**Who needs it**
- Stone workshops that engrave and cut granite and marble slabs, often two copies of one pattern. We build for them, 60 machines a year.

**Product**
- A wet-cutting CNC router with two heads.

**What it must do**
- Cover 3000 x 1500 mm, with 300 mm of height.
- Cut the same pattern with both tools at once, as close as 600 mm apart; either tool alone reaches at least 2200 mm of the length.
- Carry a 1000 kg slab, pushed on by hand from the front, no higher than 600 mm.
- Take 300 N sideways at each tool, with the tip giving less than 0.5 mm.
- Travel at 18 m/min level and 5 m/min up and down.
- Turn tools of 10 mm shank and up to 2 kg at 20,000 rpm or more.

**Limits**
- 5.0 x 3.0 m of floor and 2.4 m of height, travel and hoses included. Cabinet and chiller stand apart.
- 3000 kg at most.
- 380 V three-phase, 16 kW of motors.

**Surroundings**
- Two shifts a day in water and abrasive slurry, hosed down daily. Waste water leaves at the rear.
- Stops to category 1 of IEC 60204-1.

**Must fit**
- The cabinet's plugs, size 16B (EN 175301-801).
- Chiller and cutting water on 8 mm tube, at 1 bar.
- The workshops' clamps with M12 nuts for 14 mm T-slots (DIN 650).

**Our means**
- We are a general machine builder with machining, fabrication, painting and assembly. Foundries, moulders, extruders, platers, heat treaters and automation dealers supply us.

# The design

**Two tools, one beam**

The tools push with 300 N each, so the structure sees 600 N sideways. The slab puts 10 kN on the table, perhaps all on one support. Everything runs in grit and water.

First question: what moves? If the slab moves under a fixed bridge, 1500 mm of slab plus 1500 mm of travel fills the 3.0 m of floor before I have drawn a frame, and the drives must start and stop a tonne of stone. So the slab lies still and a gantry moves over it.

Both tools cut the same pattern, so they can share the gantry's motion. Two gantries would each need about 1 m of depth for beam and head, and 1500 + 2000 mm is too much. One beam carries both heads, each with its own X and Z. The price is that two different patterns can't be cut at once.

The beam is a 200 x 300 x 10 tube on rails 3464 mm apart. Sideways, I = (300·200³ − 280·180³)/12 = 6.4·10⁷ mm⁴, so 600 N at mid-span bends it 600·3464³/(48·210,000·6.4·10⁷) = 0.04 mm. A 120 x 200 x 6 tube would give 0.27 mm, over half the allowance before anything else yields.

**Guides above the water**

Guides near the floor would need uprights almost a metre tall, standing in the splash. I put the guides on the side walls instead, with their seats at 638 mm, about 100 mm above the 540 mm table. The columns are then only 241 mm tall, and the tools' side force has a lever of about 200 mm at most to the guides. A splash wall up to 910 mm stands between them and the stone, and folding bellows cover the rails.

The table lies on four cross bearers, 80 x 160 x 5 tube. Spanning 3320 mm from wall to wall, one bearer under 10 kN at mid-span would sag 4.8 mm. Two stringers on six inner legs cut the middle span to 1160 mm, and the sag to 0.2 mm.

Twelve aluminium extrusions, 40 mm high, make the table, with 14 mm T-slots at 125 mm pitch. At 720 lengths a year a die makes sense, and a damaged strip comes out alone. Eccentric clamps, 90 mm across with 32 mm of throw, turn against the slab's edge. An opposed pair takes up 128 mm, just over the slot pitch, so no width falls between two slots. A slab wider than about 2.8 m is clamped at front and back instead. Six rollers at the front, on sealed ball bearings, stand 2 mm above the table, so the slab rolls over the front edge.

Between the bearers lie stainless pans that fall 1.5° to the left. They drain into a gutter that ends behind the bed.

**Driving three metres**

A 25 mm ball screw 3 m long whips at some 300 to 500 rpm, depending on how its ends are held; with a 10 mm lead, 18 m/min needs 1800. Racks have no such limit, and both heads can run on the same one. I choose module 2 helical racks with 24-tooth pinions, 160 mm a turn, behind 10:1 planetary reducers. At 20 m/min the pinion turns at 125 rpm and the motor at 1250.

- **Gantry:** 4 N m · 10 · 0.9 / 0.0255 m = 1.4 kN a side, from a 1 kW servo on each. Cutting takes 0.6 kN of the 2.8 kN. The rest accelerates some 810 kg, my estimate, at 2.7 m/s².
- **Each head along the beam:** 2.4 N m gives 0.85 kN against 0.3 kN of cutting force.
- **Each head up and down:** the same rack drive would leave about 350 N after lifting a slide of some 50 kg. A 20 x 5 ball screw gives 2.4 · 2π · 0.9 / 0.005 = 2.7 kN. It could run backwards under the weight, so these two motors have spring brakes.

Each reducer sits on a slotted plate guided in a recess, so the mesh is set by sliding it toward the rack. Size 30 guides carry the gantry and size 25 the heads. Rubber buffers end every travel. At full speed the gantry brings ½ · 810 · 0.333² = 45 J, and a pair takes 80 J. The spare 35 J last only 4 mm against the drives' peak of 8.4 kN, so larger buffers or a sure torque cut must be worked out.

**The heads**

A fan-cooled spindle would draw in slurry, and a chiller is already there, so the spindles are water-cooled: 5.5 kW at 24,000 rpm, 125 mm across, with ER25 collets. Their 2.2 N m is 440 N at the edge of a 10 mm tool, above the 300 N I design for. Two split clamps, 180 mm apart, hold each one.

Carriage and slide are 25 mm aluminium plate, light for the drives and quick to rout. The Z rails lie against the walls of milled grooves. Sheet covers close the heads, a flat bellows closes each cover's window, and a plate under the carriage keeps spray off the screw.

**Making sixty a year**

Bed and gantry are welded from sawn S235 tube, flat bar and laser-cut plate. A casting of this length would need a huge pattern for 60 pieces. Welding distorts, so every rail and rack on these weldments sits on a solid pad that starts too tall. The weldment is stress-relieved and straightened; then seats and shoulders are milled, and the saddles' undersides ground. Runs over 2 m are padded in two lengths to suit our mill. Covers are laser-cut, folded and powder coated. Precision parts are milled from 6061, and the bearing blocks from steel.

Guides, racks, reducers, servos, screws, spindles, bellows and drag chains are bought. An electric pump oils all twenty guide blocks and both ball nuts.

**Leads, assembly and service**

One drag chain on the left wall feeds the gantry, and two behind the beam feed the heads, all with a 100 mm bend radius. Dividers keep power apart from water and signals. Leads end at three 16B sockets in a gasketed box; water ends at six self-sealing couplings, lower down and away from it.

The order is: bed with its connector box and drag chain, rails and racks, uprights with their drives, beam, carriages, slides, the heads' chains and covers, table, and last the hoods and bellows. Cables and tubes are laid before hatches, hoods and bellows close them in. The beam is bolted loosely, the gantry run until it is square, and only then are the feet reamed and dowelled. A Z servo lifts out through a lid in the cover's roof. Its brake goes with it, so an adjustable prop must first hold the slide up from the table, or 50 kg drops. The prop isn't in the model yet, and must be supplied with the machine. Hatches behind each head reach the X servo, and each gantry servo comes out under the beam, toward the front.

**Against the brief**

- **Work space:** met, 3000 x 1500 x 300 mm. Clamped at the front, a slab can start 139 mm behind the bed's front edge: 115 to the strips, 11 for half a nut and 13 for the clamp. The tools cover 142 to 1642 mm, because the gantry's rails, racks and stops sit 30 mm behind the bed's middle. Centred on the bed, they would leave some 25 mm uncut at the rear edge of a full slab.
- **Two tools:** met. The buffers touch at 500 mm, under the 600 asked, and each head covers 2500 mm, over the 2200.
- **Slab:** met for height, 542 mm over the rollers against 600, and for the bearers: 10,000 · 1160/4 / 95,000 = 30.5 MPa, where S235 yields at 235. The strips between them have yet to be calculated. Pushing 1000 kg on by hand is missed: toward the end about half of it, 5 kN, drags on the table, and at a friction of 0.3 that takes 1.5 kN, and twice that once the slab leaves the rollers. The heaviest slabs need a winch. That isn't by hand, so ball-bearing rollers that rise out of the table must carry the slab all the way, like the six in front: at a drag of some 0.03, to be tested wet, that takes 10,000 · 0.03 = 300 N, a push for two, but the strips have to be laid out anew and the lift worked out. Plain bores on the 17 mm axles, at a friction of 0.3, would drag at 0.3 · 17/70 = 0.07, over twice as much. Whether the six rollers share the load evenly is to be tested.
- **Tip under 0.5 mm at 300 N:** to be tested. The beam is stiff; the head is the weak spot. With the tool raised, the upper Z blocks stand 390 mm above the top X rail, and the carriage plate and its side cheeks carry 300 · 510 = 153 N m at the lower Z blocks, 125 mm above that rail. Before the test, the give of plate, cheeks, slide and guides has to be added up; if it is too much, the cheeks must be thicker.
- **Speeds:** met, 20 and 6 m/min against 18 and 5.
- **Tools:** met for shank and 24,000 rpm; running true with a 2 kg tool is to be tested. With its weight at the model's tip, 46 mm below the collet, the shank would whirl at √(3 · 210,000 · 491 / (0.002 · 46³)) = 1260 rad/s, or 12,000 rpm, so heavy tools must sit closer; how close depends on their shape, which the buyer must tell us.
- **Size:** met for floor, without the fence asked for below: 4444 mm over the beam's end plates, and about 2.62 m deep with the gantry's travel, on 5.0 x 3.0 m. The conduit elbow reaches 2007 of 2400 mm; how far the hose bulges with a head fully raised is to be tested.
- **Mass:** 2450 kg by estimate, without that fence and the rising rollers; to be weighed.
- **Power:** met. 2 · 5.5 + 2 · 1 + 4 · 0.75 = 16 kW. The spindles run on 380 V; the servos need 220 V, which the cabinet has to make from it.
- **Water, slurry, two shifts:** what falls into the tray drains to the rear. Spray thrown forward can pass over the front lip, which ends 10 mm below the table top, so this is missed in part. Doors across the front must catch it, above a gutter that leads to the rear. How they clear a 3 m slab, and how the gutter passes the feet, has to be worked out. Seal and guide life are to be tested.
- **Stop:** two buttons on the machine join the cabinet's safety relay. The fence will shut both in, so the front one must move to its outside. The drives brake before torque comes off; to be tested with the cabinet.
- **Plugs, tubes, clamps:** met for fit, with 16B sockets, couplings for 8 mm tube and 14 mm slots to DIN 650. That 1 bar drives enough water through the long tubes isn't shown; their pressure loss needs a sum.

Some weak points remain. Z can travel 10 mm below the table top so that short tools reach it, and only the controller's limit, set for each tool, protects the table. This stays open until the controller refuses to start with an unmeasured tool. The rear 590 mm of table lies beyond the tools. A slab left resting on the rollers sits 2 mm high at the front. The plate that ends a slide's downward travel will probably bend if the Z drive runs into it at full thrust; plate and screws must be made stronger, for the peak of 8 kN. The racks are greased by hand. The moving gantry has no fence of its own. This I don't accept, because it can crush someone: the machine must bring a fence that stops a thrown tool, with the front doors locked until gantry and spindles stand still. Its room and weight have to be worked out within the brief's limits. The model that follows has none of the changes I ask for here, and it can't be released without them.

design.py (build123d, millimetres) builds the pieces and their assembly, and ends with product, the parts list, where each made piece names the folder of its shop programs. Part 1 of 5:

FILE: design.py
"""Dual-head stone CNC router, 3000 x 1500 x 300: a fixed bed, a moving beam and two independent heads."""
import math
from collections import defaultdict
from contextlib import contextmanager

from build123d import *


# ---------------------------------------------------------------- standards
UP, DOWN, RIGHT, LEFT, REAR, FRONT = (0, 0, 1), (0, 0, -1), (1, 0, 0), (-1, 0, 0), (0, 1, 0), (0, -1, 0)
BOTH = (1, -1)  # right, then left
CLEAR = {3: 3.4, 4: 4.5, 5: 5.5, 6: 6.6, 8: 9, 10: 11, 12: 13.5}  # ISO 273, medium
SINK = {6: 11, 8: 14, 10: 18, 12: 20}  # counterbores for cap screws
PITCH = {3: 0.5, 4: 0.7, 5: 0.8, 6: 1, 8: 1.25, 10: 1.5, 12: 1.75}
CAP_HEAD = {3: (5.5, 2.5), 4: (7, 3), 5: (8.5, 4), 6: (10, 5), 8: (13, 6), 10: (16, 8), 12: (18, 10)}  # ISO 4762: head, key
BUTTON_HEAD = {4: (7.6, 2.2, 2.5), 5: (9.5, 2.75, 3), 6: (10.5, 3.3, 4), 8: (14, 4.4, 5)}  # ISO 7380: head, height, key
CSK_HEAD = 13.44  # ISO 10642 M6
CLINCH_HOLE = 6.4  # self-clinching nut M5
PIPE, PIPE_PITCH = 13.16, 1.337  # G1/4, ISO 228
SHEET = 2
LEAD_IN = 0.5
SKIM = 0.5  # ground off a seat in one pass
SHOULDER = (7, 3)  # the datum edge that a rail or rack is pushed against: width, height
SLIP, CAP_SLIP = 0.5, 1  # room a side under a coated cover: on machined plates, and on the welded wall
DOWEL_FIT = 0.02  # a dowel's hole is so much tight in one piece, and so much loose in the other
WEDGE = (8.7, 16.6, 2.5)  # wedge-lock washer pair M8, wide
LANE = 12.5  # from cable to cable in a loom

# Profile guides, sizes 25 and 30, with flanged blocks
GUIDE = {25: dict(width=23, high=22, screw=6, pitch=60, sink=9, stack=36, block=(84, 70), lift=5.5, holes=(45, 57), bolt=8),
         30: dict(width=28, high=26, screw=8, pitch=80, sink=12, stack=42, block=(98, 90), lift=6, holes=(52, 72), bolt=10)}
G25, G30 = GUIDE[25], GUIDE[30]
OIL_WAY, OIL_NIPPLE = 8, 12  # the hole for an oil tube; the push-in fitting in a block's end cap

# Helical rack and pinion, module 2, 19 deg 31' 42"
MODULE, TEETH, FEED = 2, 24, 160  # FEED: mm a turn
PITCH_R = FEED / (2 * math.pi)
HELIX = math.acos(MODULE * TEETH / (2 * PITCH_R))
FLANK = math.atan(math.tan(math.radians(20)) / math.cos(HELIX))
RACK, RACK_HOLE, RACK_PITCH = 24, 8, 125
BACKLASH = 0.02  # set with the drive plate in its slots; the reducer adds as much again
RACK_AXIS = RACK - MODULE + PITCH_R  # from the rack's back to the pinion's axis
PINION_FACE, PINION_DROP = 26, 37  # its middle lies so far under the reducer's flange
REDUCER_RATIO, REDUCER_LENGTH, REDUCER_PILOT, REDUCER_PCD, REDUCER_SHAFT = 10, 100, 68, 80, 22
MOTOR_FRAME, MOTOR_PILOT, MOTOR_PCD, MOTOR_SHAFT = 80, 70, 90, 19  # 80 mm servo flange
MOTOR_LENGTH = {"X": 110, "Y": 130, "Z": 160}
PLUG_REACH, PLUG_SIDE, PLUG_DOWN = 58, 14, 35
DRIVE_PLATE, DRIVE_BOLTS, RECESS, MESH_SET = (140, 96, 12), (112, 64), 10, 5
DECK = 20  # saddles and shelves, on which the drives stand
FLANGE_UP = DECK - RECESS + DRIVE_PLATE[2]

# ---------------------------------------------------------------- bed
BED_HALF, BED_LENGTH = 1850, 2350
MID = BED_LENGTH / 2
SIDE_T, SPLASH_T, RIB_T, SOLE_T = 6, 4, 6, 8
SIDE_BEAM = (180, 100, 8)
WALL_IN = BED_HALF - SIDE_T - SIDE_BEAM[0] - SPLASH_T
WALL_X = WALL_IN + SPLASH_T + SIDE_BEAM[0] / 2
WALL_WIDTH = BED_HALF - WALL_IN
WALL_BOTTOM, WALL_LIP, WALL_END_TOP, SPLASH_TOP = 130, 655, 840, 910
SADDLE_Z = 680
Y_RAIL_PAD, Y_RACK_PAD = (40, 19, 25), (25, 34, 40)  # width, height of the seat, height of the raw bar
Y_BLOCK_TOP = SADDLE_Z + SKIM
WAY_Z = Y_BLOCK_TOP - G30["stack"] - Y_RAIL_PAD[1]  # top of the side beam
SCUPPER, SCUPPERS, SCUPPER_PITCH = (60, 14), 5, 510  # they drain a guideway's trough into the tray
FOOT, FOOT_TOE, GUSSET_T, WEB_T = (270, 180, 20), 72, 12, 8
ANCHOR, ANCHOR_AT = 14, (248, 62)  # for M12 floor anchors
FOOT_Y = (FOOT[1] / 2, MID, BED_LENGTH - FOOT[1] / 2)
BAY_Y = ((FOOT_Y[0] + MID) / 2, (MID + FOOT_Y[2]) / 2)
RUNNER, POST = (120, 120, 4), (40, 110, 4)
LEG, LEG_X, LEG_SOLE, LEG_TOE, LEG_GUSSET = (160, 160, 6), 580, 20, 100, (92, 70)
TIE, TIE_Z, STRINGER, BEARER = (100, 100, 4), 180, (160, 100, 5), (80, 160, 5)
FRONT_BEARER = (*BEARER[:2], 8)  # its wall holds the forks' M8 threads
BEARER_Z = TIE_Z + TIE[1]
BED_TOP = BEARER_Z + BEARER[1]
BEARER_PITCH = 630
BEARER_Y = [MID + (k - 1.5) * BEARER_PITCH for k in range(4)]
REAR_WALL, FRONT_LIP, WALL_LAP = (5, 200), (5, 130), 40
FALL = 1.5  # degrees: the pans fall to the left, the gutter to the rear
PAN_Z, PAN_LIP, DRAIN, DRAIN_IN = 344, 18, (50, 2, 70), 50
PAN_LENGTH = (WALL_IN - PAN_LIP / 2 * math.sin(math.radians(FALL))) / math.cos(math.radians(FALL))
MIDDLE_BAY, OUTER_BAY = BEARER_PITCH - BEARER[0], BEARER_Y[0] - 1.5 * BEARER[0]
GUTTER, GUTTER_Z = (100, 45, 3, 2275), 189
TABLE_BEARER = (25, 60, 65)  # width, height of the seat, height of the raw bar
STRIP, STRIPS, STRIP_FLOOR = (250, 2120, 40), 12, 5
TABLE_HALF = STRIPS * STRIP[0] / 2  # a table bearer comes in two such lengths, for the mill's travel
T_SLOT = (14, 13, 24, 10)  # DIN 650 for M12: throat, lip, chamber, its height
T_NUT = (22, 16, 8)  # DIN 508 M12x14: width, height, foot
SLOT_PITCH = STRIP[0] / 2
TABLE_TOP = BED_TOP + TABLE_BEARER[1] + STRIP[2]
PUCK, PUCK_THROW, TOMMY = (90, 25), 32, (10.2, 16)  # two opposed clamps span more than a slot's pitch; the tommy hole and its height
PUCK_PLACES = ((2, 250), (2, 560), (6, 230), (7, 430), (10, 450), (12, 470), (12, 150), (13, 240))  # slot, y
FORK, FORK_T, FORKS, FORK_Y, FORK_BOLTS = (255, 64), 5, 6, 42, 150
ROLLER_D, AXLE_D = 70, 17
ROLLER_UP = TABLE_TOP + 2 - ROLLER_D / 2 - BED_TOP
PANEL, PANEL_Z, PANEL_CLIP, PANEL_EDGE = (900, 180), 358, 10, 15
CAP_HALF, CAP_NOSE, CAP_BACK, CAP_BOTTOM, CAP_TOP = WALL_WIDTH / 2 + CAP_SLIP, 25, 78, 455, 850
CAP_SCREWS, CAP_LUG_Z = ((50, 495), (50, 725), (50, 825)), 712
STOP, STOP_PITCH, STOP_EYE = (50, 60, 60), (26, 34), 41
BUFFER, GANTRY_BUFFER, DOG, STRIKER = 20, 40, (50, 20, 15), (40, 20, 40)  # a pair of gantry buffers takes 80 J, and the gantry brings 45
SENSOR, SHORT_SENSOR, SENSOR_GAP = (12, 80), 50, 2  # M12 x 1
OVERRUN, TRIP = 10, 2  # past the ends of the work in X and Z: to the buffer, to where the sensor trips

# ---------------------------------------------------------------- gantry
Y_MID = MID + 30  # the guideway's middle: a full slab, clamped at the front, lies so far back
Y_RANGE, Y_TRIP = (-840, 700), 17  # 1500 of work and 20 of overrun at each end; a limit sensor trips so far before the buffer
Y_RAIL_X, Y_RAIL, Y_STOP_X, Y_STOP = 1732, 1940, 1775, 1000
Y_RACK_X, Y_RACK = 1826, 2000
Y_BLOCKS, Y_DRIVE, Y_SENSOR_X, Y_SENSORS = (1155, 1395), (Y_RACK_X - RACK_AXIS, 1266), 1789, (1118, 1155)
Y_OIL_WAYS = ((1690, 1245), (1690, 1295))
UPRIGHT_IN, UPRIGHT_OUT, UPRIGHT_FRONT, UPRIGHT_KNEE, UPRIGHT_TOP = 1668, 1985, 1085, 826, 941
CHEEK_T, HOOD_OUT = 10, 1950
COLUMN, COLUMN_FRONT = (300, 150, 8), 1320
COLUMN_X, COLUMN_BACK = UPRIGHT_IN + CHEEK_T + COLUMN[0] / 2, COLUMN_FRONT + COLUMN[1]
SADDLE_TOP = SADDLE_Z + DECK
COLUMN_WAY = (1896, SADDLE_Z + FLANGE_UP + REDUCER_LENGTH + MOTOR_LENGTH["Y"] - PLUG_DOWN, 40)  # x, z, size
HAND_HOLE, HAND_HOLE_AT = (116, 100), (1775, 800)  # to the screws of the rear block and of the chain's bracket
COLUMN_COVER, COLUMN_SCREW_X = (268, 124), (1705, 1915)
HOOD_SCREWS = (740, 800)
CROWN_T, CROWN_FRONT, CROWN_BACK = 15 - SKIM, 1190, 1478
SERVO_SHIFT, FOOT_RIB = 90, (300, 8, 25)  # a Y servo is changed under the beam: up, so far aside, and out at the front
BEAM, BEAM_HALF, BEAM_FRONT = (200, 300, 10), 1975, 1230
BEAM_Z = UPRIGHT_TOP + 2 * CROWN_T
BEAM_TOP, BEAM_BACK = BEAM_Z + BEAM[1], BEAM_FRONT + BEAM[0]
BEAM_BOLTS = ((1692, 1207), (1915, 1207), (1710, 1451), (1945, 1451))
BEAM_DOWELS = ((1875, 1207), (1830, 1451))
OUTRIGGER, OUTRIGGER_Y, OUTRIGGER_BOLTS, BEAM_END = (360, 60, 30), 1320, 36, 2195
END_T, END_LIP, END_BOTTOM, END_BACK = 5, 22, 995, 1440
X_RAIL_PAD, X_RACK_PAD = (40, 11, 18), (25, 14, 20)  # width, height of the seat, height of the raw bar
X_RAIL, X_RAIL_Z, X_RACK, X_RACK_Y = 3340, (1030, 1225), 3260, 1355
X_RAIL_PAD_HALF, X_RACK_PAD_HALF = 28 * G25["pitch"], 13 * RACK_PITCH  # two lengths each, for the mill's travel
X_WORK, HEAD_GAP, X_SENSOR, X_STOP_Y = 1500, 500, (85, 1260), 1272
X_REACH = X_WORK + OVERRUN
X_DRIVE_Y = X_RACK_Y - RACK_AXIS
PUMP_AT, PUMP_PITCH, PUMP_PLUG, PUMP_PORT = (1865, BEAM_BACK, 1225), (150, 44), (76, 64, 130), (16, 64, -38)  # the ports: pitch, y, z

# Bellows: across from, to, top, foot of the first leg, foot of the second, depth of a pleat
X_BELLOWS = (1165, 1415, 1370, 1005, BEAM_TOP + 1, 24)
Y_BELLOWS = (WALL_X - BED_HALF + 1, 88, 705, WALL_LIP + 2, WAY_Z + 1, 20)  # its outer leg rides on the wall's lip
X_FOLDS, Y_FOLDS = (84, 72, 84), (60, 54)  # closed, the middle one takes 233 of 238, and the rear ones of the bed 168 of 174
X_EARS, Y_EARS = ((1154, 1050), (1154, 1270)), ((-45, 718), (45, 718))
FRAME_T, EAR, CLOTH = 3, 13, 1.5
BELLOWS_GUIDE, GUIDE_AT = (2 * BEAM_END - 10, 10, 15), (1381, 1095)  # y of the one on the beam's top, z of the one on its front
CARRIER_T, CARRIER_FOLDS, CARRIER_SHOE = 1, 6, 20  # a PVC frame in every sixth fold rides on both guides
END_FRONT = X_EARS[0][0] - 16

# ---------------------------------------------------------------- heads; x counts from a head's middle
HEAD_X, TIP_Z, Z_STROKE = (235, -985), (650, 570), 300
Z_REACH = (TABLE_TOP - OVERRUN, TABLE_TOP + Z_STROKE + OVERRUN)  # from buffer to buffer; the controller's lower limit, set with each tool's length, guards the table
CARRIAGE_HALF, CARRIAGE_T, CARRIAGE_Z = 125, 25, (980, 1690)
CARRIAGE_BACK = BEAM_FRONT - X_RAIL_PAD[1] - G25["stack"]
CARRIAGE_FRONT = CARRIAGE_BACK - CARRIAGE_T
CARRIAGE_MID = CARRIAGE_BACK - CARRIAGE_T / 2
BLOCK_X, Z_RAIL, Z_GROOVE = 80, 700, (25, 2)  # a Z rail lies against the outer wall of its groove
Z_SEAT = CARRIAGE_FRONT + Z_GROOVE[1]
SHELF_Z, SHELF_BACK, SHELF_BOLTS = BEAM_TOP + X_RACK_PAD[1] + RACK + 3, 1450, (-108, -40, 40, 108)
SHELF_MID, SHELF_WAY = SHELF_Z + DECK / 2, (62, 10)
EDGE_BOLTS, EDGE_DOWELS, MOTOR_PLATE_FRONT, SHIELD_T = (-113, -55, 55, 113), (-90, 90), 1072, 10
FLANK_T, FLANK_FRONT, GAP_SENSOR, GAP_SENSOR_OUT = 6, 1088, (1212, 1293), 20
HEAD_HALF, CHEEK_SILL, CHEEK_WAY, GUARD_SCREWS = CARRIAGE_HALF + FLANK_T, BEAM_TOP + 4, (1242, 1389), (-84, 0, 84)
FLANK_SCREWS = [(CARRIAGE_MID, z) for z in (1030, 1150, 1420, 1620)] + [(y, SHELF_MID) for y in (1330, 1400)]
STOP_ROD, ROD_STUD = HEAD_GAP / 2 - HEAD_HALF - BUFFER, 20
SCREW_Y, SCREW_D, SCREW_LEAD, JOURNAL, SCREW_TIP = CARRIAGE_FRONT - 42, 20, 5, 15, 12
BEARING, CIRCLIP = (15, 35, 11), (14.3, 1)  # 6202 and 7202; DIN 471
SUPPORT_HALF, SUPPORT_NOSE, SUPPORT_BOLT, RETAINER, RETAINER_BOLTS = 38, 27, 29, (50, 5), 35
LOWER_SUPPORT, UPPER_SUPPORT = (1120, 20, 1, 14), (1625, 50, 2, 29)  # top face, thickness, rows of screws, x of the dowels
SUPPORT_ROWS, SUPPORT_SINK, DOWEL_IN = 26, 15, 12
NIP = 0.2  # the thrust pair stands so proud of its seat, so that the retainer clamps it
THRUST_TOP = UPPER_SUPPORT[0] + NIP
COUPLING, COLLAR, LOCK_NUT = (40, 55, 1645), (20, 6), (22, 8)
NUT_D, NUT_PCD, NUT_ANGLES = 36, 47, (0, 45, 135, 180, 225, 315)  # DIN 69051 flange
COVER_FRONT, COVER_BACK, COVER_BOTTOM, COVER_TOP, COVER_CLIP = 1038, 1460, 1300, 1900, (90, 100)
COVER_HALF = HEAD_HALF + SLIP
COVER_SILL, WINDOW = X_BELLOWS[2] + 2, (240, 1742)
COVER_SCREWS = ((1105, 1335), (1105, 1660), (1425, 1395))
SERVO_WAY, SERVO_LID, SERVO_LID_PITCH = (130, 94), (184, 126), (160, 100)  # a Z servo lifts out through the roof, with the elbow swivelled aside
ELBOW_Y, ELBOW_R, CONDUIT, GLAND = 1215, 80, 34, 40
ARCH_Z, ARCH_R, ARCH_FOOT = COVER_TOP + 5 + ELBOW_R, 200, 700  # the conduit's loop, 1 m long for the whole stroke
ARCH_TURN, ARCH_REACH = (12, 0), (465, 360)
HEAD_WAY_Z, HEAD_WAY = SHELF_Z + FLANGE_UP + REDUCER_LENGTH + MOTOR_LENGTH["X"] - PLUG_DOWN + LANE, 70
HATCH, HATCH_TOP, HATCH_LAP = 200, 1766, 26  # the way to X servo, hub and manifold

# Slides; z counts from the tool's tip
RISER, SLIDE_T, SLIDE_HALF, SLIDE_Z, RISER_Z, Z_BLOCKS = (78, 42), 25, 120, (200, 830), (470, 820), (510, 775)
Z_OIL_WAYS, RISER_PITCH = (580, 705), 70
SLIDE_BACK = Z_SEAT - G25["stack"] - RISER[1]
SLIDE_FRONT = SLIDE_BACK - SLIDE_T
HOUSING, HOUSING_TOP, HOUSING_BOLTS = (76, 67, 50), 650, (54, 28)
HOUSING_KEY = (100, HOUSING[2] + 0.05, 3)  # its recess in the slide takes the thrust, and lets it find its own place sideways
NUT_OIL, NUT_OIL_WAY = (-16.5, 19), 11  # the elbow on the ball nut's flange: y, z
Z_SENSOR = (100, TABLE_TOP + Z_STROKE + TRIP + Z_BLOCKS[1] + G25["block"][0] / 2)  # on the carriage; it sees the upper block
LOW_SENSOR, LOW_SENSOR_Y = (22, TABLE_TOP - TRIP + HOUSING_TOP - HOUSING[2]), SLIDE_BACK - HOUSING_KEY[2] + HOUSING[1] + SENSOR_GAP  # it sees the nut housing
SPINDLE_D, SPINDLE_OUT, SPINDLE_Z, SHANK = 125, 95, (170, 470), 10
SPINDLE_Y = SLIDE_FRONT - SPINDLE_OUT
SPINDLE_PORTS = ((0, -17), (-28, -17), (28, -17))  # power, water in, water out
CLAMP_HALF, CLAMP_H, CLAMP_Z, CLAMP_PINCH, CLAMP_EAR, CLAMP_BOLT, CLAMP_DOWEL = 85, 50, (245, 425), (148, 26), 45, 48, 24
BOX_TOP, BOX_SCREW_X, BOX_SCREW_PITCH = 560, 106, 55
SLIM_BOX, WIDE_BOX = (180, 875, 180), (280, 770, 165)  # width, front, bottom
BOX_MID = (BOX_TOP + SLIM_BOX[2]) / 2
WIDE_BACK, BRACKET_T, BRACKET_H, FLOOR_LIP = 1086, 3, 136, 28
WIDE_SEAT = WIDE_BOX[0] / 2 - SHEET - SLIP
LID_BACK, GLAND_Y = 1034, 935
GLAND_PLATE, GLAND_NOTCH, GLAND_PITCH = (150, 148), (104, 132), (128, 110)  # the box comes off and leaves the conduit on the spindle
CONE, CONE_BRIM = (146, 72, 80, 58), 12  # top, bottom, depth, hole
NOZZLE_BLOCK, NOZZLE_Z, NOZZLE_X, NOZZLE_BOLT, COCK = (100, 25, 30), 335, 35, 14, 36
SPLITTER_Z, SPLITTER, FITTING = 505, (14, 26, 8), 18  # the splitter: length behind the wall, before it, its ports' offset
MANIFOLD, MANIFOLD_Z, MANIFOLD_BOLTS = (60, 24, 18), 780, 48
OUTLETS, INLETS, PORT_REACH, PORT_UP = (-18, -9, 9, 18), (-9, 9), 20, 9
Z_BELLOWS, Z_BELLOWS_TOP, Z_LIP, Z_LIP_X = (230, 1043, 24), WINDOW[1] - 1, 20, 90

# ---------------------------------------------------------------- cable ways and electrics
CHAIN_H, CHAIN_R, CHAIN_WALL, CHAIN_LINK, CHAIN_BOLT = 50, 100, 5, 50, (20, 40)
DIVIDERS, DIVIDER_T = (-5.2, 6.5), 2  # between power, water and signals
TOW_T, TOW_BLOCK = 6, (30, 60, 28)  # the blocks hang the head chains 35 under the long arm
CHAIN_DROP = TOW_T + 1 + CHAIN_H / 2 + 2 * CHAIN_R  # from the towing face to the middle of the lower run
X_CHAIN, Y_CHAIN = (66, 1400), (134, 980)  # width, length of both straights together
X_LANES, GANTRY_LANE, ARM_X, ARM = (1580, 1505), 1640, 55, (60, 6)
ARM_FRONT, ARM_BOLTS = 1410, ((68, 1430), (100, 1430))
X_CHAIN_Z = SHELF_Z + DECK - TOW_BLOCK[2] - CHAIN_DROP
Y_CHAIN_Z, Y_CHAIN_X, Y_CHAIN_END = SADDLE_Z - CHAIN_DROP, 1937, 1420
LOOM_PITCH = Y_CHAIN_X - COLUMN_WAY[0]
Y_CHAIN_FIXED = Y_CHAIN_END - 100  # the gantry's loom rises right behind it
X_CHAIN_FIXED = [side * HEAD_GAP / 2 + ARM_X for side in BOTH]
TRAY_T, TRAY_BACK, TRAY_LIP, TIE_X = 4, 80, 30, (450, 1050, 1650)
X_TRAY, Y_TRAY, Y_TRAY_MID = (1750, 240, 66), (980, 154, 66), 910  # length, width, height of the screws
BATTEN = (30, 10)  # holds the bed's tray clear of the side panels
PLUG_BOX, PLUG_EAR, PLUG_RIM = (240, 260, 116), 45, 18
PLUG_BOX_AT = (-BED_HALF - 2 * TRAY_T - PLUG_BOX[0] / 2, 1970, 510)  # its lid lies 45 under the chain's upper run
PLUG_LID, GASKET = (PLUG_BOX[0], PLUG_BOX[1] + 2 * TRAY_T), (2, 1.7)  # the gasket: free, squeezed
SOCKET, SOCKET_FLANGE, SOCKET_HOLES, SOCKET_PITCH = (35, 86), (43, 113), (32, 103), 75  # heavy-duty connector size 16B, EN 175301-801
ENTRY, ENTRY_PLATE, ENTRY_HOLES = (48, 64), (66, 100, 5), (50, 84)
WATER_AT, WATER_PITCH, WATER_BRACKET, WATER_THREAD = (-1915, 1608, 230), (14, 36), (125, 76, 50), 16  # the couplings stand in a zigzag
STATION, STATION_LUGS, STATION_GLAND = (68, 53), CAP_SCREWS[2][1] - CAP_SCREWS[1][1], (54, 25)  # a stop button's case; its gland's reach and height
WALL_WAYS, WALL_WAY = ((135, 230), (1760, 230)), 16  # the front button's lead runs inside the left wall
LOOM_RISE, LOOM_FAN, WATER_FAN = ((1340, 1450), (1650, 1780)), (1410, 1560), (1460, 1550)  # in y: behind the chain the leads part from the water
SOCKET_DEPTH, LUG = 18, (20, 3.5)
BED_EARTH, BEAM_EARTH, HEAD_EARTH, HEAD_BOND, SLIDE_EARTH = (1680, 485), (-1830, 1060), (-55, 1630), (-30, 1650), (25, 520)
HUB, HUB_BOLTS, HUB_REACH = (96, 54, 19), ((-38, 14), (38, 14)), 50  # a sealed distributor for four sensors
HUB_PLUGS = {"trunk": (0, 14), 0: (-30, -14), 1: (-10, -14), 2: (10, -14), 3: (30, -14)}
HEAD_HUB_Z, SADDLE_HUB, SADDLE_MANIFOLD, HEAD_MANIFOLD_Z = 1540, (1904, Y_DRIVE[1]), (1845, 1150), 1420


# ---------------------------------------------------------------- patterns and features
def row(count, pitch, middle=0):
    return [middle + (k - (count - 1) / 2) * pitch for k in range(count)]


def corners(size, middle=(0, 0)):
    return [(u, v) for u in row(2, size[0], middle[0]) for v in row(2, size[1], middle[1])]


def bolt_circle(d, angles=(45, 135, 225, 315)):
    return [(d / 2 * math.cos(math.radians(a)), d / 2 * math.sin(math.radians(a))) for a in angles]


def on_x(x, spots):
    return [(x, y, z) for y, z in spots]


def on_y(y, spots):
    return [(x, y, z) for x, z in spots]


def on_z(z, spots):
    return [(x, y, z) for x, y in spots]


def rail_holes(size, length):
    return row((length - 40) // GUIDE[size]["pitch"] + 1, GUIDE[size]["pitch"])


def rack_holes(length):
    return row(length // RACK_PITCH, RACK_PITCH)


def tray_holes(length):
    return row(5, (length - 120) / 4)


def block_bolts(heights):
    return [spot for x in row(2, 2 * BLOCK_X) for z in heights for spot in corners(G25["holes"][::-1], (x, z))]


def support_bolts(size):
    """From a bearing block's top: x and z of its screws."""
    return [(side * SUPPORT_BOLT, z) for side in BOTH for z in row(size[2], SUPPORT_ROWS, -size[1] / 2)]


def support_dowels(size):
    return [(side * size[3], -size[1] / 2) for side in BOTH]


X_BLOCK_BOLTS = [spot for x in row(2, 2 * BLOCK_X) for z in X_RAIL_Z for spot in corners(G25["holes"], (x, z))]
Y_BLOCK_BOLTS = [spot for y in Y_BLOCKS for spot in corners(G30["holes"][::-1], (Y_RAIL_X, y))]
CHAIN_BOLTS = [(CHAIN_BOLT[0], y, 0) for y in row(2, CHAIN_BOLT[1])]
Y_CHAIN_BOLTS = [(x, Y_CHAIN_END - CHAIN_BOLT[0]) for x in row(2, CHAIN_BOLT[1], Y_CHAIN_X)]
PANEL_SCREWS = [(y, z) for y in row(3, PANEL[0] / 2 - PANEL_EDGE) for z in row(2, PANEL[1] - 2 * PANEL_EDGE)]
WALL_CAP_SCREWS = [(end * (MID - y), z) for end in BOTH for y, z in CAP_SCREWS]
STRIP_SCREWS = [((-1) ** k * SLOT_PITCH / 2, y - MID) for k, y in enumerate(BEARER_Y)]
BOX_SCREW_Z = row(3, BOX_SCREW_PITCH, BOX_MID)
BOX_SCREWS = [(side * BOX_SCREW_X, z) for side in BOTH for z in BOX_SCREW_Z]
WIDE_SCREWS = [(WIDE_BACK - 11, z) for z in BOX_SCREW_Z]
FLOOR_SCREWS = [(y, WIDE_BOX[2] + FLOOR_LIP - 9) for y in (WIDE_BOX[1] + 40, WIDE_BACK - 60)]
NOZZLE_BOLTS = [(side * NOZZLE_BOLT, NOZZLE_Z) for side in BOTH]
PLUG_EAR_SCREWS = [(PLUG_EAR - 12, z) for z in (-44, 0)]
PLUG_BOX_SCREWS = [(PLUG_BOX_AT[1] + end * (PLUG_BOX[1] / 2 + y), PLUG_BOX_AT[2] + z) for end in BOTH for y, z in PLUG_EAR_SCREWS]
PLUG_LID_SCREWS = [(x, y) for x in row(3, (PLUG_LID[0] - PLUG_RIM) / 2) for y in row(3, (PLUG_LID[1] - PLUG_RIM) / 2) if x or y]
SOCKET_X = row(3, -SOCKET_PITCH)  # gantry, head 1, head 2
WATER_PORTS = [(x, WATER_AT[1] + (-1) ** k * WATER_PITCH[1] / 2) for k, x in enumerate(row(6, WATER_PITCH[0], WATER_AT[0]))]
WATER_SCREWS = [(y, WATER_AT[2] - WATER_BRACKET[2] + 12) for y in row(2, WATER_BRACKET[1] - 24, WATER_AT[1])]
COLUMN_SCREWS = [(x, z) for x in COLUMN_SCREW_X for z in row(2, STATION_LUGS)]
SERVO_LID_SCREWS = corners(SERVO_LID_PITCH, (0, SCREW_Y))
STOP_BOLTS, PUMP_BOLTS = corners(STOP_PITCH, (0, STOP[1] / 2)), corners(PUMP_PITCH, (0, -PUMP_PITCH[1] / 2))
SHIELD_BOLTS, GLAND_SCREWS = row(5, 18), corners(GLAND_PITCH, (0, LID_BACK - GLAND_PLATE[1] / 2))
HATCHES = {"Lower": (COVER_SILL, HEAD_WAY_Z), "Upper": (HEAD_WAY_Z, HATCH_TOP + HATCH_LAP)}
HATCH_SCREWS = {name: corners((HATCH + HATCH_LAP, top - bottom - HATCH_LAP), (0, (bottom + top) / 2)) for name, (bottom, top) in HATCHES.items()}
TIES = {1: [(x, GANTRY_LANE) for x in TIE_X], -1: [(-x, y) for x in TIE_X for y in (*X_LANES, GANTRY_LANE)]}


def block(xs, ys, zs, mode=Mode.ADD):
    """A box between two values on each axis."""
    with Locations((min(xs), min(ys), min(zs))):
        Box(abs(xs[1] - xs[0]), abs(ys[1] - ys[0]), abs(zs[1] - zs[0]), align=Align.MIN, mode=mode)


def boss(spots, way, d, length, mode=Mode.ADD):
    """Round bosses that start at the spots and run that way."""
    with Locations(*[Plane(spot, z_dir=way) for spot in spots]):
        Cylinder(d / 2, length, align=(Align.CENTER, Align.CENTER, Align.MIN), mode=mode)


def drill(spots, way, d, depth):
    boss(spots, way, d, depth, Mode.SUBTRACT)


def tap(spots, way, m, depth):
    """Blind threads: the tap drill runs three pitches deeper."""
    drill(spots, way, m, depth)
    drill(spots, way, round(m - PITCH[m] + 0.01, 1), depth + 3 * PITCH[m])


def counterbore(spots, way, m, depth, sunk):
    drill(spots, way, CLEAR[m], depth)
    drill(spots, way, SINK[m], sunk)


def countersink(spots, way, d, mouth):
    with Locations(*[Plane(spot, z_dir=way) for spot in spots]):
        Cone(mouth / 2, d / 2, (mouth - d) / 2, align=(Align.CENTER, Align.CENTER, Align.MIN), mode=Mode.SUBTRACT)


def seat(spots, way, d, depth):
    """H7 bores with a lead-in."""
    drill(spots, way, d, depth)
    countersink(spots, way, d, d + 2 * LEAD_IN)


def prism(plane, outline, length, mode=Mode.ADD):
    with BuildSketch(plane) as section:
        Polygon(*outline, align=None)
    extrude(section.sketch, length, dir=plane.z_dir, mode=mode)


def window(plane, middles, size, radius, depth):
    with BuildSketch(plane) as section:
        with Locations(*middles):
            RectangleRounded(*size, radius)
    extrude(section.sketch, depth, dir=plane.z_dir, mode=Mode.SUBTRACT)


def hexagon(z, flats, length, mode=Mode.ADD):
    with BuildSketch(Plane.XY.offset(z)) as section:
        RegularPolygon(flats / 2, 6, major_radius=False)
    extrude(section.sketch, length, mode=mode)


def turned(*profile, mode=Mode.ADD):
    """A profile of (diameter, z), revolved about z."""
    with BuildSketch(Plane.XZ) as section:
        Polygon(*[(d / 2, z) for d, z in profile], align=None)
    revolve(section.sketch, Axis.Z, mode=mode)


def sheet_section(plane, line, t, radius):
    """The section of a sheet that lies left of the line, bent to that inside radius."""
    points = [Vector(p) for p in line]
    ways = [(b - a).normalized() for a, b in zip(points, points[1:])]
    lefts = [Vector(-w.Y, w.X) for w in (ways[0], *ways, ways[-1])]
    inner = [p + (a + b) * (t / (1 + a.dot(b))) for p, a, b in zip(points, lefts, lefts[1:])]
    with BuildSketch(plane) as section:
        Polygon(*points, *inner[::-1], align=None)
        for k in range(1, len(points) - 1):
            radii = (radius + t, radius) if ways[k - 1].cross(ways[k]).Z > 0 else (radius, radius + t)
            for corner, r in zip((points[k], inner[k]), radii):
                fillet(section.vertices().sort_by_distance(corner)[0], r)
    return section.sketch


def folded(plane, line, t, width):
    """Folded sheet that reaches equally to both sides of the plane."""
    extrude(sheet_section(plane, line, t, t), width / 2, both=True)


def hollow_section(plane, size, length):
    """Rectangular tube (EN 10219), centred on the plane."""
    wide, high, wall = size
    with BuildSketch(plane) as section:
        RectangleRounded(wide, high, 2 * wall)
        RectangleRounded(wide - 2 * wall, high - 2 * wall, wall, mode=Mode.SUBTRACT)
    extrude(section.sketch, length / 2, both=True)


def span(size, middle=0):
    return (middle - size / 2, middle + size / 2)


# ---------------------------------------------------------------- bed weldment
def make_foot_plate():
    with BuildPart() as part:
        block((0, FOOT[0]), span(FOOT[1]), (0, FOOT[2]))
        fillet(part.edges().filter_by(Axis.Z).group_by(Axis.X)[-1], 6)
        drill([((WALL_WIDTH + FOOT[0]) / 2, 0, FOOT[2])], DOWN, 20, FOOT[2])  # M20, for a levelling screw on site
        drill([(ANCHOR_AT[0], side * ANCHOR_AT[1], FOOT[2]) for side in BOTH], DOWN, ANCHOR, FOOT[2])
    return part.part


def make_foot_gusset():
    high, toe = WALL_BOTTOM - FOOT[2], WALL_WIDTH + FOOT_TOE
    with BuildPart() as part:
        with BuildSketch(Plane.XZ):
            Polygon((0, 0), (toe, 0), (toe, 10), (WALL_WIDTH, high), (0, high), align=None)
        extrude(amount=GUSSET_T / 2, both=True)
    return part.part


def make_foot_web():
    with BuildPart() as part:
        block(span(WEB_T), span(FOOT[1] - 2 * GUSSET_T), (0, WALL_BOTTOM - FOOT[2]))
    return part.part


def make_runner():
    with BuildPart() as part:
        hollow_section(Plane.XZ, RUNNER, MID - 1.5 * FOOT[1])
    return part.part


def make_jack_post():
    with BuildPart() as part:
        hollow_section(Plane.XY, POST, RUNNER[1])
    return part.part


def make_wall_sole():
    with BuildPart() as part:
        block(span(SIDE_BEAM[0]), span(BED_LENGTH - 2 * RIB_T), (0, SOLE_T))
    return part.part


def make_wall_rib():
    high = WAY_Z - SIDE_BEAM[1] - WALL_BOTTOM - SOLE_T
    with BuildPart() as part:
        with BuildSketch(Plane.XZ):
            with Locations((0, high / 2)):
                Rectangle(SIDE_BEAM[0], high)
                SlotOverall(high - 140, 80, rotation=90, mode=Mode.SUBTRACT)
        extrude(amount=RIB_T / 2, both=True)
    return part.part


def make_wall_end():
    with BuildPart() as part:
        block(span(SIDE_BEAM[0]), (0, RIB_T), (WALL_BOTTOM, WALL_END_TOP))
        drill(on_y(0, Y_EARS), REAR, 5, RIB_T)
    return part.part


def make_side_beam():
    with BuildPart() as part:
        hollow_section(Plane.XZ, SIDE_BEAM, BED_LENGTH - 2 * RIB_T)
        stops = [(Y_STOP_X + across - WALL_X, Y_MID - MID + end * (Y_STOP + out)) for end in BOTH for across, out in STOP_BOLTS]
        drill(on_z(SIDE_BEAM[1] / 2, stops), DOWN, 8, SIDE_BEAM[1])  # through both walls, so that one beam, turned over, serves either side
    return part.part


def make_right_side_plate():
    with BuildPart() as part:
        block(span(SIDE_T), span(BED_LENGTH), (WALL_BOTTOM, WALL_LIP))
        window(Plane.YZ.offset(-SIDE_T / 2), [(y - MID, PANEL_Z) for y in BAY_Y], (PANEL[0] - 60, PANEL[1] - 60), 20, SIDE_T)
        panels = [(bay - MID + y, PANEL_Z + z) for bay in BAY_Y for y, z in PANEL_SCREWS]
        drill(on_x(SIDE_T / 2, panels), LEFT, 5, SIDE_T)
        drill([(SIDE_T / 2, y, z) for y, z in WALL_CAP_SCREWS if z < WALL_LIP], LEFT, 4, SIDE_T)
    return part.part


def make_left_side_plate():
    def outside(spots):
        return [(-SIDE_T / 2, y - MID, z) for y, z in spots]

    with BuildPart() as part:  # it also carries the connector box and the water couplings
        add(make_right_side_plate())
        drill(outside([*PLUG_BOX_SCREWS, *WATER_SCREWS, BED_EARTH]), RIGHT, 6, SIDE_T)
        drill(outside(WALL_WAYS), RIGHT, WALL_WAY, SIDE_T)
    return part.part


def make_cap_lug():
    with BuildPart() as part:  # the bellows passes under it
        block(span(SIDE_T), (0, CAP_BACK), (CAP_LUG_Z, WALL_END_TOP))
        drill(on_x(SIDE_T / 2, CAP_SCREWS[1:]), LEFT, 4, SIDE_T)
    return part.part


def make_tray_batten():
    with BuildPart() as part:
        block(span(Y_TRAY[0]), span(BATTEN[0]), (0, BATTEN[1]))
        drill([(x, 0, 0) for x in tray_holes(Y_TRAY[0])], UP, 6, BATTEN[1])
    return part.part


def make_splash_wall():
    with BuildPart() as part:
        block(span(SPLASH_T), span(BED_LENGTH), (WALL_BOTTOM, SPLASH_TOP))
        for end in BOTH:  # the caps' tops slide into these slits
            block(span(SPLASH_T), (end * MID, end * (MID - CAP_BACK - 2)), (CAP_TOP - 4, CAP_TOP + 1), Mode.SUBTRACT)
        window(Plane.YZ.offset(-SPLASH_T / 2), [(y, WAY_Z) for y in row(SCUPPERS, SCUPPER_PITCH)], SCUPPER, 5, SPLASH_T)
        drill(on_x(SPLASH_T / 2, WALL_CAP_SCREWS), LEFT, 4, SPLASH_T)
    return part.part


def make_leg_sole():
    with BuildPart() as part:
        with BuildSketch():
            with Locations((0, LEG_TOE / 2)):
                RectangleRounded(LEG[0], LEG[1] + LEG_TOE, 2 * LEG[2])
            Circle(15, mode=Mode.SUBTRACT)  # vent
        extrude(amount=LEG_SOLE)
        drill([(0, (LEG[1] + LEG_TOE) / 2 + 10, LEG_SOLE)], DOWN, 20, LEG_SOLE)  # M20, for a levelling screw on site
    return part.part


def make_leg_gusset():
    long, high = LEG_GUSSET
    with BuildPart() as part:
        with BuildSketch(Plane.YZ):
            Polygon((0, 0), (long, 0), (long, 10), (10, high), (0, high), align=None)
        extrude(amount=GUSSET_T / 2, both=True)
    return part.part


def make_leg():
    with BuildPart() as part:
        hollow_section(Plane.XY, LEG, TIE_Z - LEG_SOLE)
    return part.part


def make_cross_tie():
    with BuildPart() as part:
        hollow_section(Plane.YZ, TIE, 2 * WALL_IN)
    return part.part


def make_stringer():
    with BuildPart() as part:
        hollow_section(Plane.XZ, STRINGER, BED_LENGTH - 2 * TIE[0])
    return part.part


def make_cross_bearer():
    with BuildPart() as part:
        hollow_section(Plane.YZ, BEARER, 2 * WALL_IN)
    return part.part


def make_rear_wall():
    with BuildPart() as part:
        block(span(2 * WALL_IN), span(REAR_WALL[0]), (0, REAR_WALL[1]))
    return part.part


def make_front_lip():
    with BuildPart() as part:
        block(span(2 * WALL_IN), span(FRONT_LIP[0]), (0, FRONT_LIP[1]))
    return part.part


def pad(size, length, holes, m, datum):
    """A flat bar along x that seats a rail or rack, with its shoulder at y = datum."""
    wide, high, _ = size
    back = datum + SHOULDER[0]
    with BuildPart() as part:
        block(span(length), (back - wide, back), (0, high))
        block(span(length), (datum, back), (high, high + SHOULDER[1]))
        spots = [(x, 0, high) for x in holes]
        if high > 4 * m:
            tap(spots, DOWN, m, 2 * m)
        else:
            drill(spots, DOWN, m, high)
    return part.part


def make_y_rail_pad():
    return pad(Y_RAIL_PAD, Y_RAIL, rail_holes(30, Y_RAIL), G30["screw"], G30["width"] / 2)


def make_y_rack_pad():
    return pad(Y_RACK_PAD, Y_RACK, rack_holes(Y_RACK), 6, RACK_HOLE)


def make_x_rail_pad():
    return pad(X_RAIL_PAD, X_RAIL_PAD_HALF, rail_holes(25, X_RAIL_PAD_HALF), G25["screw"], G25["width"] / 2)


def make_x_rack_pad():
    return pad(X_RACK_PAD, X_RACK_PAD_HALF, rack_holes(X_RACK_PAD_HALF), 6, RACK_HOLE)


def make_sensor_dog():
    with BuildPart() as part:
        block(span(DOG[0]), span(DOG[1]), (0, DOG[2]))
    return part.part


def make_end_stop():
    wide, long, high = STOP
    with BuildPart() as part:  # it takes a drive's peak thrust
        block(span(wide), (0, long), (0, high))
        counterbore(on_z(high, STOP_BOLTS), DOWN, 8, high, 9)
        tap([(0, 0, STOP_EYE)], REAR, 8, 14)
    return part.part


def make_striker():
    with BuildPart() as part:  # it meets the buffer before the guide block does
        block(span(STRIKER[0]), span(STRIKER[1]), (-STRIKER[2], 0))
    return part.part


# ---------------------------------------------------------------- tray, table and rollers
def pan(bay, drained=False):
    """Half the floor of a bay between two bearers"""
    with BuildPart() as part:
        folded(Plane.YZ, [(-bay / 2, PAN_LIP), (-bay / 2, 0), (bay / 2, 0), (bay / 2, PAN_LIP)], SHEET, PAN_LENGTH)
        if drained:
            drill([(DRAIN_IN - PAN_LENGTH / 2, 0, 0)], UP, DRAIN[0] - 2 * DRAIN[1], SHEET)
    return part.part


def make_middle_pan():
    return pan(MIDDLE_BAY)


def make_middle_drain_pan():
    return pan(MIDDLE_BAY, drained=True)


def make_outer_pan():
    return pan(OUTER_BAY)


def make_outer_drain_pan():
    return pan(OUTER_BAY, drained=True)


def make_drain_gutter():
    wide, high, wall, length = GUTTER
    with BuildPart() as part:
        block(span(length), span(wide), (0, high))
        block(span(length), span(wide - 2 * wall), (wall, high), Mode.SUBTRACT)
    return part.part


def make_drain_pipe():
    with BuildPart() as part:
        with BuildSketch():
            Circle(DRAIN[0] / 2)
            Circle(DRAIN[0] / 2 - DRAIN[1], mode=Mode.SUBTRACT)
        extrude(amount=-DRAIN[2])
    return part.part


def make_table_bearer():
    wide, high, _ = TABLE_BEARER
    with BuildPart() as part:
        block(span(TABLE_HALF), span(wide), (0, high))
        tap([(x, 0, high) for x in row(STRIPS // 2, STRIP[0], SLOT_PITCH / 2)], DOWN, 6, 14)
    return part.part


def make_table_strip():
    wide, length, high = STRIP
    throat, lip, chamber, room = T_SLOT
    wall, top = 4, (Align.CENTER, Align.MAX)
    slots = row(2, SLOT_PITCH)
    with BuildPart() as part:
        with BuildSketch(Plane.XZ):
            with Locations((0, high)):
                Rectangle(wide - 1, STRIP_FLOOR, align=top)
            with Locations([(x, high) for x in row(3, (wide - 1 - wall) / 2)]):
                Rectangle(wall, high, align=top)
            with Locations([(x, high) for x in slots]):
                Rectangle(chamber + 2 * wall, lip + room + wall, align=top)
                Rectangle(throat + 2 * wall, high, align=top)
                Rectangle(throat, high - STRIP_FLOOR, align=top, mode=Mode.SUBTRACT)
            with Locations([(x, high - lip) for x in slots]):
                Rectangle(chamber, room, align=top, mode=Mode.SUBTRACT)
        extrude(amount=length / 2, both=True)
        drill(on_z(0, STRIP_SCREWS), UP, CLEAR[6], STRIP_FLOOR)
    return part.part


def make_work_clamp():
    d, high = PUCK
    with BuildPart() as part:  # a knurled eccentric: a tommy bar turns it against the slab's edge, and its screw locks it
        Cylinder(d / 2, high, align=(Align.CENTER, Align.CENTER, Align.MIN))
        chamfer(part.edges().sort_by(Axis.Z)[-1], 2)
        counterbore([(PUCK_THROW, 0, high)], DOWN, 12, high, 13)
        drill([(0, -d / 2, TOMMY[1])], REAR, TOMMY[0], d)
    return part.part


def make_roller_fork():
    half, top = FORK[0] / 2, ROLLER_UP + 16
    with BuildPart() as part:
        folded(Plane.XZ, [(-half, top), (-half, 0), (half, 0), (half, top)], FORK_T, FORK[1])
        for side in BOTH:
            prism(Plane.YZ.offset(-half), [(side * FORK[1] / 2, 30), (side * FORK[1] / 2, top), (side * 14, top)], FORK[0], Mode.SUBTRACT)
        drill([(-half, 0, ROLLER_UP)], RIGHT, CLEAR[8], FORK[0])
        drill([(x, 0, 0) for x in row(2, FORK_BOLTS)], UP, CLEAR[8], FORK_T)
    return part.part


def make_front_bearer():
    with BuildPart() as part:
        hollow_section(Plane.YZ, FRONT_BEARER, 2 * WALL_IN)
        forks = [(x, FORK_Y - BEARER[0] / 2) for fork in row(FORKS, 2 * FORK[0]) for x in row(2, FORK_BOLTS, fork)]
        drill(on_z(BEARER[1] / 2, forks), DOWN, 8, FRONT_BEARER[2])
    return part.part


def make_roller_axle():
    length = FORK[0] - 2 * FORK_T
    with BuildPart() as part:
        Cylinder(AXLE_D / 2, length)
        chamfer(part.edges().filter_by(GeomType.CIRCLE), LEAD_IN)
        for end in BOTH:
            tap([(0, 0, end * length / 2)], (0, 0, -end), 8, 14)
    return part.part


# ---------------------------------------------------------------- bed covers
def make_side_panel():
    with BuildPart() as part:
        with BuildSketch(Plane.YZ) as face:
            Rectangle(*PANEL)
            chamfer(face.vertices(), PANEL_CLIP)
            with Locations(PANEL_SCREWS):
                Circle(CLEAR[5] / 2, mode=Mode.SUBTRACT)
        extrude(amount=SHEET)
    return part.part


CAP_LINE = [(CAP_BACK, CAP_TOP), (0, CAP_TOP), (-CAP_NOSE, CAP_TOP - CAP_NOSE), (-CAP_NOSE, CAP_BOTTOM + 15), (-2, CAP_BOTTOM)]


def make_cap_face():
    with BuildPart() as part:
        folded(Plane.YZ, CAP_LINE, SHEET, 2 * CAP_HALF)
    return part.part


def make_cap_side():
    with BuildPart() as part:
        with BuildSketch(Plane.YZ) as face:
            Polygon(*CAP_LINE, (CAP_BACK, CAP_BOTTOM), align=None)
            fillet(face.vertices(), 2 * SHEET)
            with Locations(CAP_SCREWS):
                Circle(CLEAR[4] / 2, mode=Mode.SUBTRACT)
        extrude(amount=SHEET / 2, both=True)
    return part.part


# ---------------------------------------------------------------- uprights
def drive_seat(frame):
    """The recess that guides a drive plate toward the rack, its threads, and the way for the pinion. The frame lies on the deck's top."""
    window(frame.offset(-RECESS), [(0, 0)], (DRIVE_PLATE[0] + 2 * MESH_SET, DRIVE_PLATE[1] + 0.3), 9, RECESS)
    drill([frame.origin], DOWN, 66, DECK)
    drill([frame.from_local_coords(spot) for spot in corners(DRIVE_BOLTS)], DOWN, 8, DECK)


def make_right_saddle():
    with BuildPart() as part:
        block((UPRIGHT_IN, UPRIGHT_OUT - 7), (UPRIGHT_FRONT, COLUMN_BACK), (SKIM, DECK))
        block((HOOD_OUT, UPRIGHT_OUT), (UPRIGHT_FRONT, COLUMN_FRONT), (0, DECK), Mode.SUBTRACT)
        drive_seat(Plane((*Y_DRIVE, DECK), RIGHT, UP))
        drill(on_z(DECK, Y_BLOCK_BOLTS), DOWN, CLEAR[10], DECK)
        drill(on_z(DECK, Y_OIL_WAYS), DOWN, OIL_WAY, DECK)
        drill([(Y_SENSOR_X, y, DECK) for y in Y_SENSORS], DOWN, SENSOR[0], DECK)
        drill(on_z(DECK, Y_CHAIN_BOLTS), DOWN, CLEAR[5], DECK)
        tap([(SADDLE_HUB[0] - v, SADDLE_HUB[1] + u, DECK) for u, v in HUB_BOLTS], DOWN, 4, 10)
        tap([(SADDLE_MANIFOLD[0], y, DECK) for y in row(2, MANIFOLD_BOLTS, SADDLE_MANIFOLD[1])], DOWN, 4, 10)
    return part.part


def make_left_saddle():
    with BuildPart() as part:
        add(make_right_saddle())
        mirror(about=Plane.YZ, mode=Mode.REPLACE)
    return part.part


def make_column():
    middle = (SADDLE_TOP + UPRIGHT_TOP) / 2
    with BuildPart() as part:
        hollow_section(Plane.XY, COLUMN, UPRIGHT_TOP - SADDLE_TOP)
        for end in BOTH:  # both walls alike, so that one column serves either side
            y, way = end * COLUMN[1] / 2, (0, -end, 0)
            drill([(COLUMN_WAY[0] - COLUMN_X, y, COLUMN_WAY[1] - middle)], way, COLUMN_WAY[2], COLUMN[2])
            drill([(WALL_X + x - COLUMN_X, y, z - middle) for x, z in Y_EARS], way, 5, COLUMN[2])
            drill([(x - COLUMN_X, y, HAND_HOLE_AT[1] + z - middle) for x, z in COLUMN_SCREWS], way, 4, COLUMN[2])
        window(Plane.XZ.offset(-COLUMN[1] / 2), [(HAND_HOLE_AT[0] - COLUMN_X, HAND_HOLE_AT[1] - middle)], HAND_HOLE, 20, COLUMN[1])
    return part.part


def make_column_cover():
    with BuildPart() as part:
        with BuildSketch(Plane.XZ):
            with Locations((COLUMN_X, 0)):
                RectangleRounded(*COLUMN_COVER, 6)
            with Locations(COLUMN_SCREWS):
                Circle(CLEAR[4] / 2, mode=Mode.SUBTRACT)
        extrude(amount=-SHEET)
    return part.part


def cheek(back):
    front = UPRIGHT_FRONT + SHEET
    with BuildPart() as part:
        with BuildSketch(Plane.YZ) as face:
            Polygon((front, SADDLE_TOP), (back, SADDLE_TOP), (back, UPRIGHT_TOP), (CROWN_FRONT + 5, UPRIGHT_TOP), (front, UPRIGHT_KNEE - 1), align=None)
            fillet(face.vertices().sort_by_distance((front, UPRIGHT_KNEE))[0], 5)
        extrude(amount=CHEEK_T / 2, both=True)
        tap([(0, front, z) for z in HOOD_SCREWS], REAR, 5, 9)
    return part.part


def make_inner_cheek():
    return cheek(COLUMN_BACK - 2 * COLUMN[2])


def make_outer_cheek():
    return cheek(COLUMN_FRONT)


def crown():
    with BuildSketch() as face:
        with Locations((UPRIGHT_IN, CROWN_FRONT)):
            RectangleRounded(UPRIGHT_OUT - UPRIGHT_IN, CROWN_BACK - CROWN_FRONT, 4, align=Align.MIN)
    extrude(face.sketch, CROWN_T / 2, both=True)
    drill(on_z(CROWN_T / 2, BEAM_DOWELS), DOWN, 10 - DOWEL_FIT, CROWN_T)  # reamed through crown and foot together, once the gantry is squared and bolted


def make_crown_plate():
    under = Plane.XY.offset(-CROWN_T / 2)
    with BuildPart() as part:
        crown()
        window(under, [(Y_DRIVE[0] + SERVO_SHIFT / 2, Y_DRIVE[1])], (SERVO_SHIFT + 2 * PLUG_REACH, MOTOR_FRAME + 6), 8, CROWN_T)
        window(under, [Y_DRIVE], (DRIVE_PLATE[0] + 2 * MESH_SET + 2, DRIVE_PLATE[1] + 6), 10, CROWN_T)  # the drive goes in here
        window(under, [(COLUMN_X, Y_BLOCKS[1])], (COLUMN[0] - 20, 80), 8, CROWN_T)  # for the driver
        drill(on_z(CROWN_T / 2, BEAM_BOLTS), DOWN, 12, CROWN_T)
    return part.part


def make_upright_hood():
    middle = (UPRIGHT_IN + HOOD_OUT) / 2
    with BuildPart() as part:
        folded(Plane.YZ, [(CROWN_FRONT, UPRIGHT_TOP - 1), (UPRIGHT_FRONT, UPRIGHT_KNEE), (UPRIGHT_FRONT, SADDLE_TOP)], SHEET, HOOD_OUT - UPRIGHT_IN)
        drill([(x, UPRIGHT_FRONT, z) for x in row(2, HOOD_OUT - UPRIGHT_IN - CHEEK_T) for z in HOOD_SCREWS], REAR, CLEAR[5], SHEET)
        drill([(WALL_X + x - middle, UPRIGHT_FRONT, z) for x, z in Y_EARS], REAR, CLINCH_HOLE, SHEET)
    return part.part

def make_left_upright_hood():
    with BuildPart() as part:
        add(make_upright_hood())
        mirror(about=Plane.YZ, mode=Mode.REPLACE)
    return part.part


def make_drive_plate():
    long, wide, t = DRIVE_PLATE
    with BuildPart() as part:
        with BuildSketch():
            RectangleRounded(long, wide, 10)
            with Locations(corners(DRIVE_BOLTS)):
                SlotCenterToCenter(2 * MESH_SET, CLEAR[8], mode=Mode.SUBTRACT)
        extrude(amount=-t)
        seat([(0, 0, 0)], DOWN, REDUCER_PILOT, t)
        drill(on_z(-t, bolt_circle(REDUCER_PCD)), UP, CLEAR[6], t)
        countersink(on_z(-t, bolt_circle(REDUCER_PCD)), UP, CLEAR[6], CSK_HEAD)
    return part.part


# ---------------------------------------------------------------- beam
def make_beam():
    y0, z0 = BEAM_FRONT + BEAM[0] / 2, BEAM_Z + BEAM[1] / 2
    with BuildPart() as part:
        hollow_section(Plane.YZ, BEAM, 2 * BEAM_HALF)
        stops = [(side * (X_REACH + HEAD_GAP / 2 + out), X_STOP_Y + across - y0) for side in BOTH for across, out in STOP_BOLTS]
        drill(on_z(BEAM[1] / 2, stops), DOWN, 8, BEAM[2])
        trays = [(side * X_TRAY[0] / 2 + x, X_CHAIN_Z - CHAIN_H / 2 + X_TRAY[2] - z0) for side in BOTH for x in tray_holes(X_TRAY[0])]
        pump = [(PUMP_AT[0] + x, PUMP_AT[2] + z - z0) for x, z in PUMP_BOLTS]
        drill(on_y(BEAM[0] / 2, [*trays, *pump, (BEAM_EARTH[0], BEAM_EARTH[1] - z0)]), FRONT, 6, BEAM[2])
    return part.part


def make_beam_foot():
    with BuildPart() as part:
        crown()
        window(Plane.XY.offset(-CROWN_T / 2), [(Y_DRIVE[0] + SERVO_SHIFT / 2, Y_DRIVE[1])], (SERVO_SHIFT + 76, 76), 30, CROWN_T)  # for the lifted encoder
        drill(on_z(CROWN_T / 2, BEAM_BOLTS), DOWN, CLEAR[12], CROWN_T)
    return part.part


def make_foot_rib():
    with BuildPart() as part:  # keeps spray out of the foot's window
        block(span(FOOT_RIB[0]), span(FOOT_RIB[1]), (0, FOOT_RIB[2]))
    return part.part


def make_beam_plug():
    with BuildPart() as part:
        with BuildSketch(Plane.YZ):
            RectangleRounded(BEAM[0] - BEAM[2], BEAM[1] - BEAM[2], 1.5 * BEAM[2])
            Circle(6, mode=Mode.SUBTRACT)  # vent
        extrude(amount=RIB_T)
    return part.part


def make_outrigger():
    long, wide, high = OUTRIGGER
    with BuildPart() as part:
        block((-long, 0), span(wide), (0, high))
        tap([(0, y, high / 2) for y in row(2, OUTRIGGER_BOLTS)], LEFT, 8, 16)
    return part.part


def make_bellows_guide():
    with BuildPart() as part:
        block(span(BELLOWS_GUIDE[0]), span(BELLOWS_GUIDE[1]), (0, BELLOWS_GUIDE[2]))
    return part.part


def make_right_end_plate():
    top = X_BELLOWS[2] + 2
    with BuildPart() as part:
        folded(Plane.XY.offset((END_BOTTOM + top) / 2), [(0, END_BACK), (0, END_FRONT), (END_T + END_LIP, END_FRONT)], END_T, top - END_BOTTOM)
        prism(Plane.YZ, [(X_BELLOWS[0] + 10, END_BOTTOM), (END_BACK, END_BOTTOM), (END_BACK, top - 50)], END_T, Mode.SUBTRACT)
        drill([(0, y, BEAM_TOP + OUTRIGGER[2] / 2) for y in row(2, OUTRIGGER_BOLTS, OUTRIGGER_Y)], RIGHT, CLEAR[8], END_T)
        drill(on_x(0, X_EARS), RIGHT, 5, END_T)
    return part.part


def make_left_end_plate():
    with BuildPart() as part:
        add(make_right_end_plate())
        mirror(about=Plane.YZ, mode=Mode.REPLACE)
    return part.part


def tray(size, anchor, ties=()):
    """A chain's trough along x, with its tall side on y = 0 and its floor's top on z = 0; anchor is where the chain is screwed down."""
    length, wide, screws_up = size
    with BuildPart() as part:
        folded(Plane.YZ, [(0, TRAY_BACK), (0, -TRAY_T), (wide, -TRAY_T), (wide, TRAY_LIP)], TRAY_T, length - 2)
        drill([(x, 0, screws_up) for x in tray_holes(length)], REAR, CLEAR[6], TRAY_T)
        if ties:
            drill(on_z(0, ties), DOWN, 4, TRAY_T)
        drill([(anchor[0], y, 0) for y in row(2, CHAIN_BOLT[1], anchor[1])], DOWN, CLEAR[5], TRAY_T)
    return part.part


def beam_tray(side, fixed, lane):
    middle = side * X_TRAY[0] / 2
    return tray(X_TRAY, (fixed + CHAIN_BOLT[0] - middle, lane - BEAM_BACK), [(x - middle, y - BEAM_BACK) for x, y in TIES[side]])


def make_right_beam_tray():
    return beam_tray(1, X_CHAIN_FIXED[0], X_LANES[0])


def make_left_beam_tray():
    return beam_tray(-1, X_CHAIN_FIXED[1], X_LANES[1])


def make_bed_tray():
    return tray(Y_TRAY, (Y_CHAIN_FIXED - CHAIN_BOLT[0] - Y_TRAY_MID, Y_CHAIN_X - BED_HALF - BATTEN[1]))


def chain_arm(lane):
    with BuildPart() as part:
        with BuildSketch():
            with Locations((ARM_X, ARM_FRONT)):
                RectangleRounded(ARM[0], lane + X_CHAIN[0] / 2 - ARM_FRONT, 5, align=Align.MIN)
            with Locations(ARM_BOLTS):
                Circle(CLEAR[6] / 2, mode=Mode.SUBTRACT)
            with Locations([(ARM_X + CHAIN_BOLT[0], y) for y in row(2, CHAIN_BOLT[1], lane)]):
                Circle(CLEAR[5] / 2, mode=Mode.SUBTRACT)
        extrude(amount=ARM[1])
    return part.part


def make_short_chain_arm():
    return chain_arm(min(X_LANES))


def make_long_chain_arm():
    return chain_arm(max(X_LANES))


def make_tow_block():
    with BuildPart() as part:
        block(span(TOW_BLOCK[0]), span(TOW_BLOCK[1]), (-TOW_BLOCK[2], 0))
        drill([(0, y, 0) for y in row(2, CHAIN_BOLT[1])], DOWN, CLEAR[5], TOW_BLOCK[2])
    return part.part
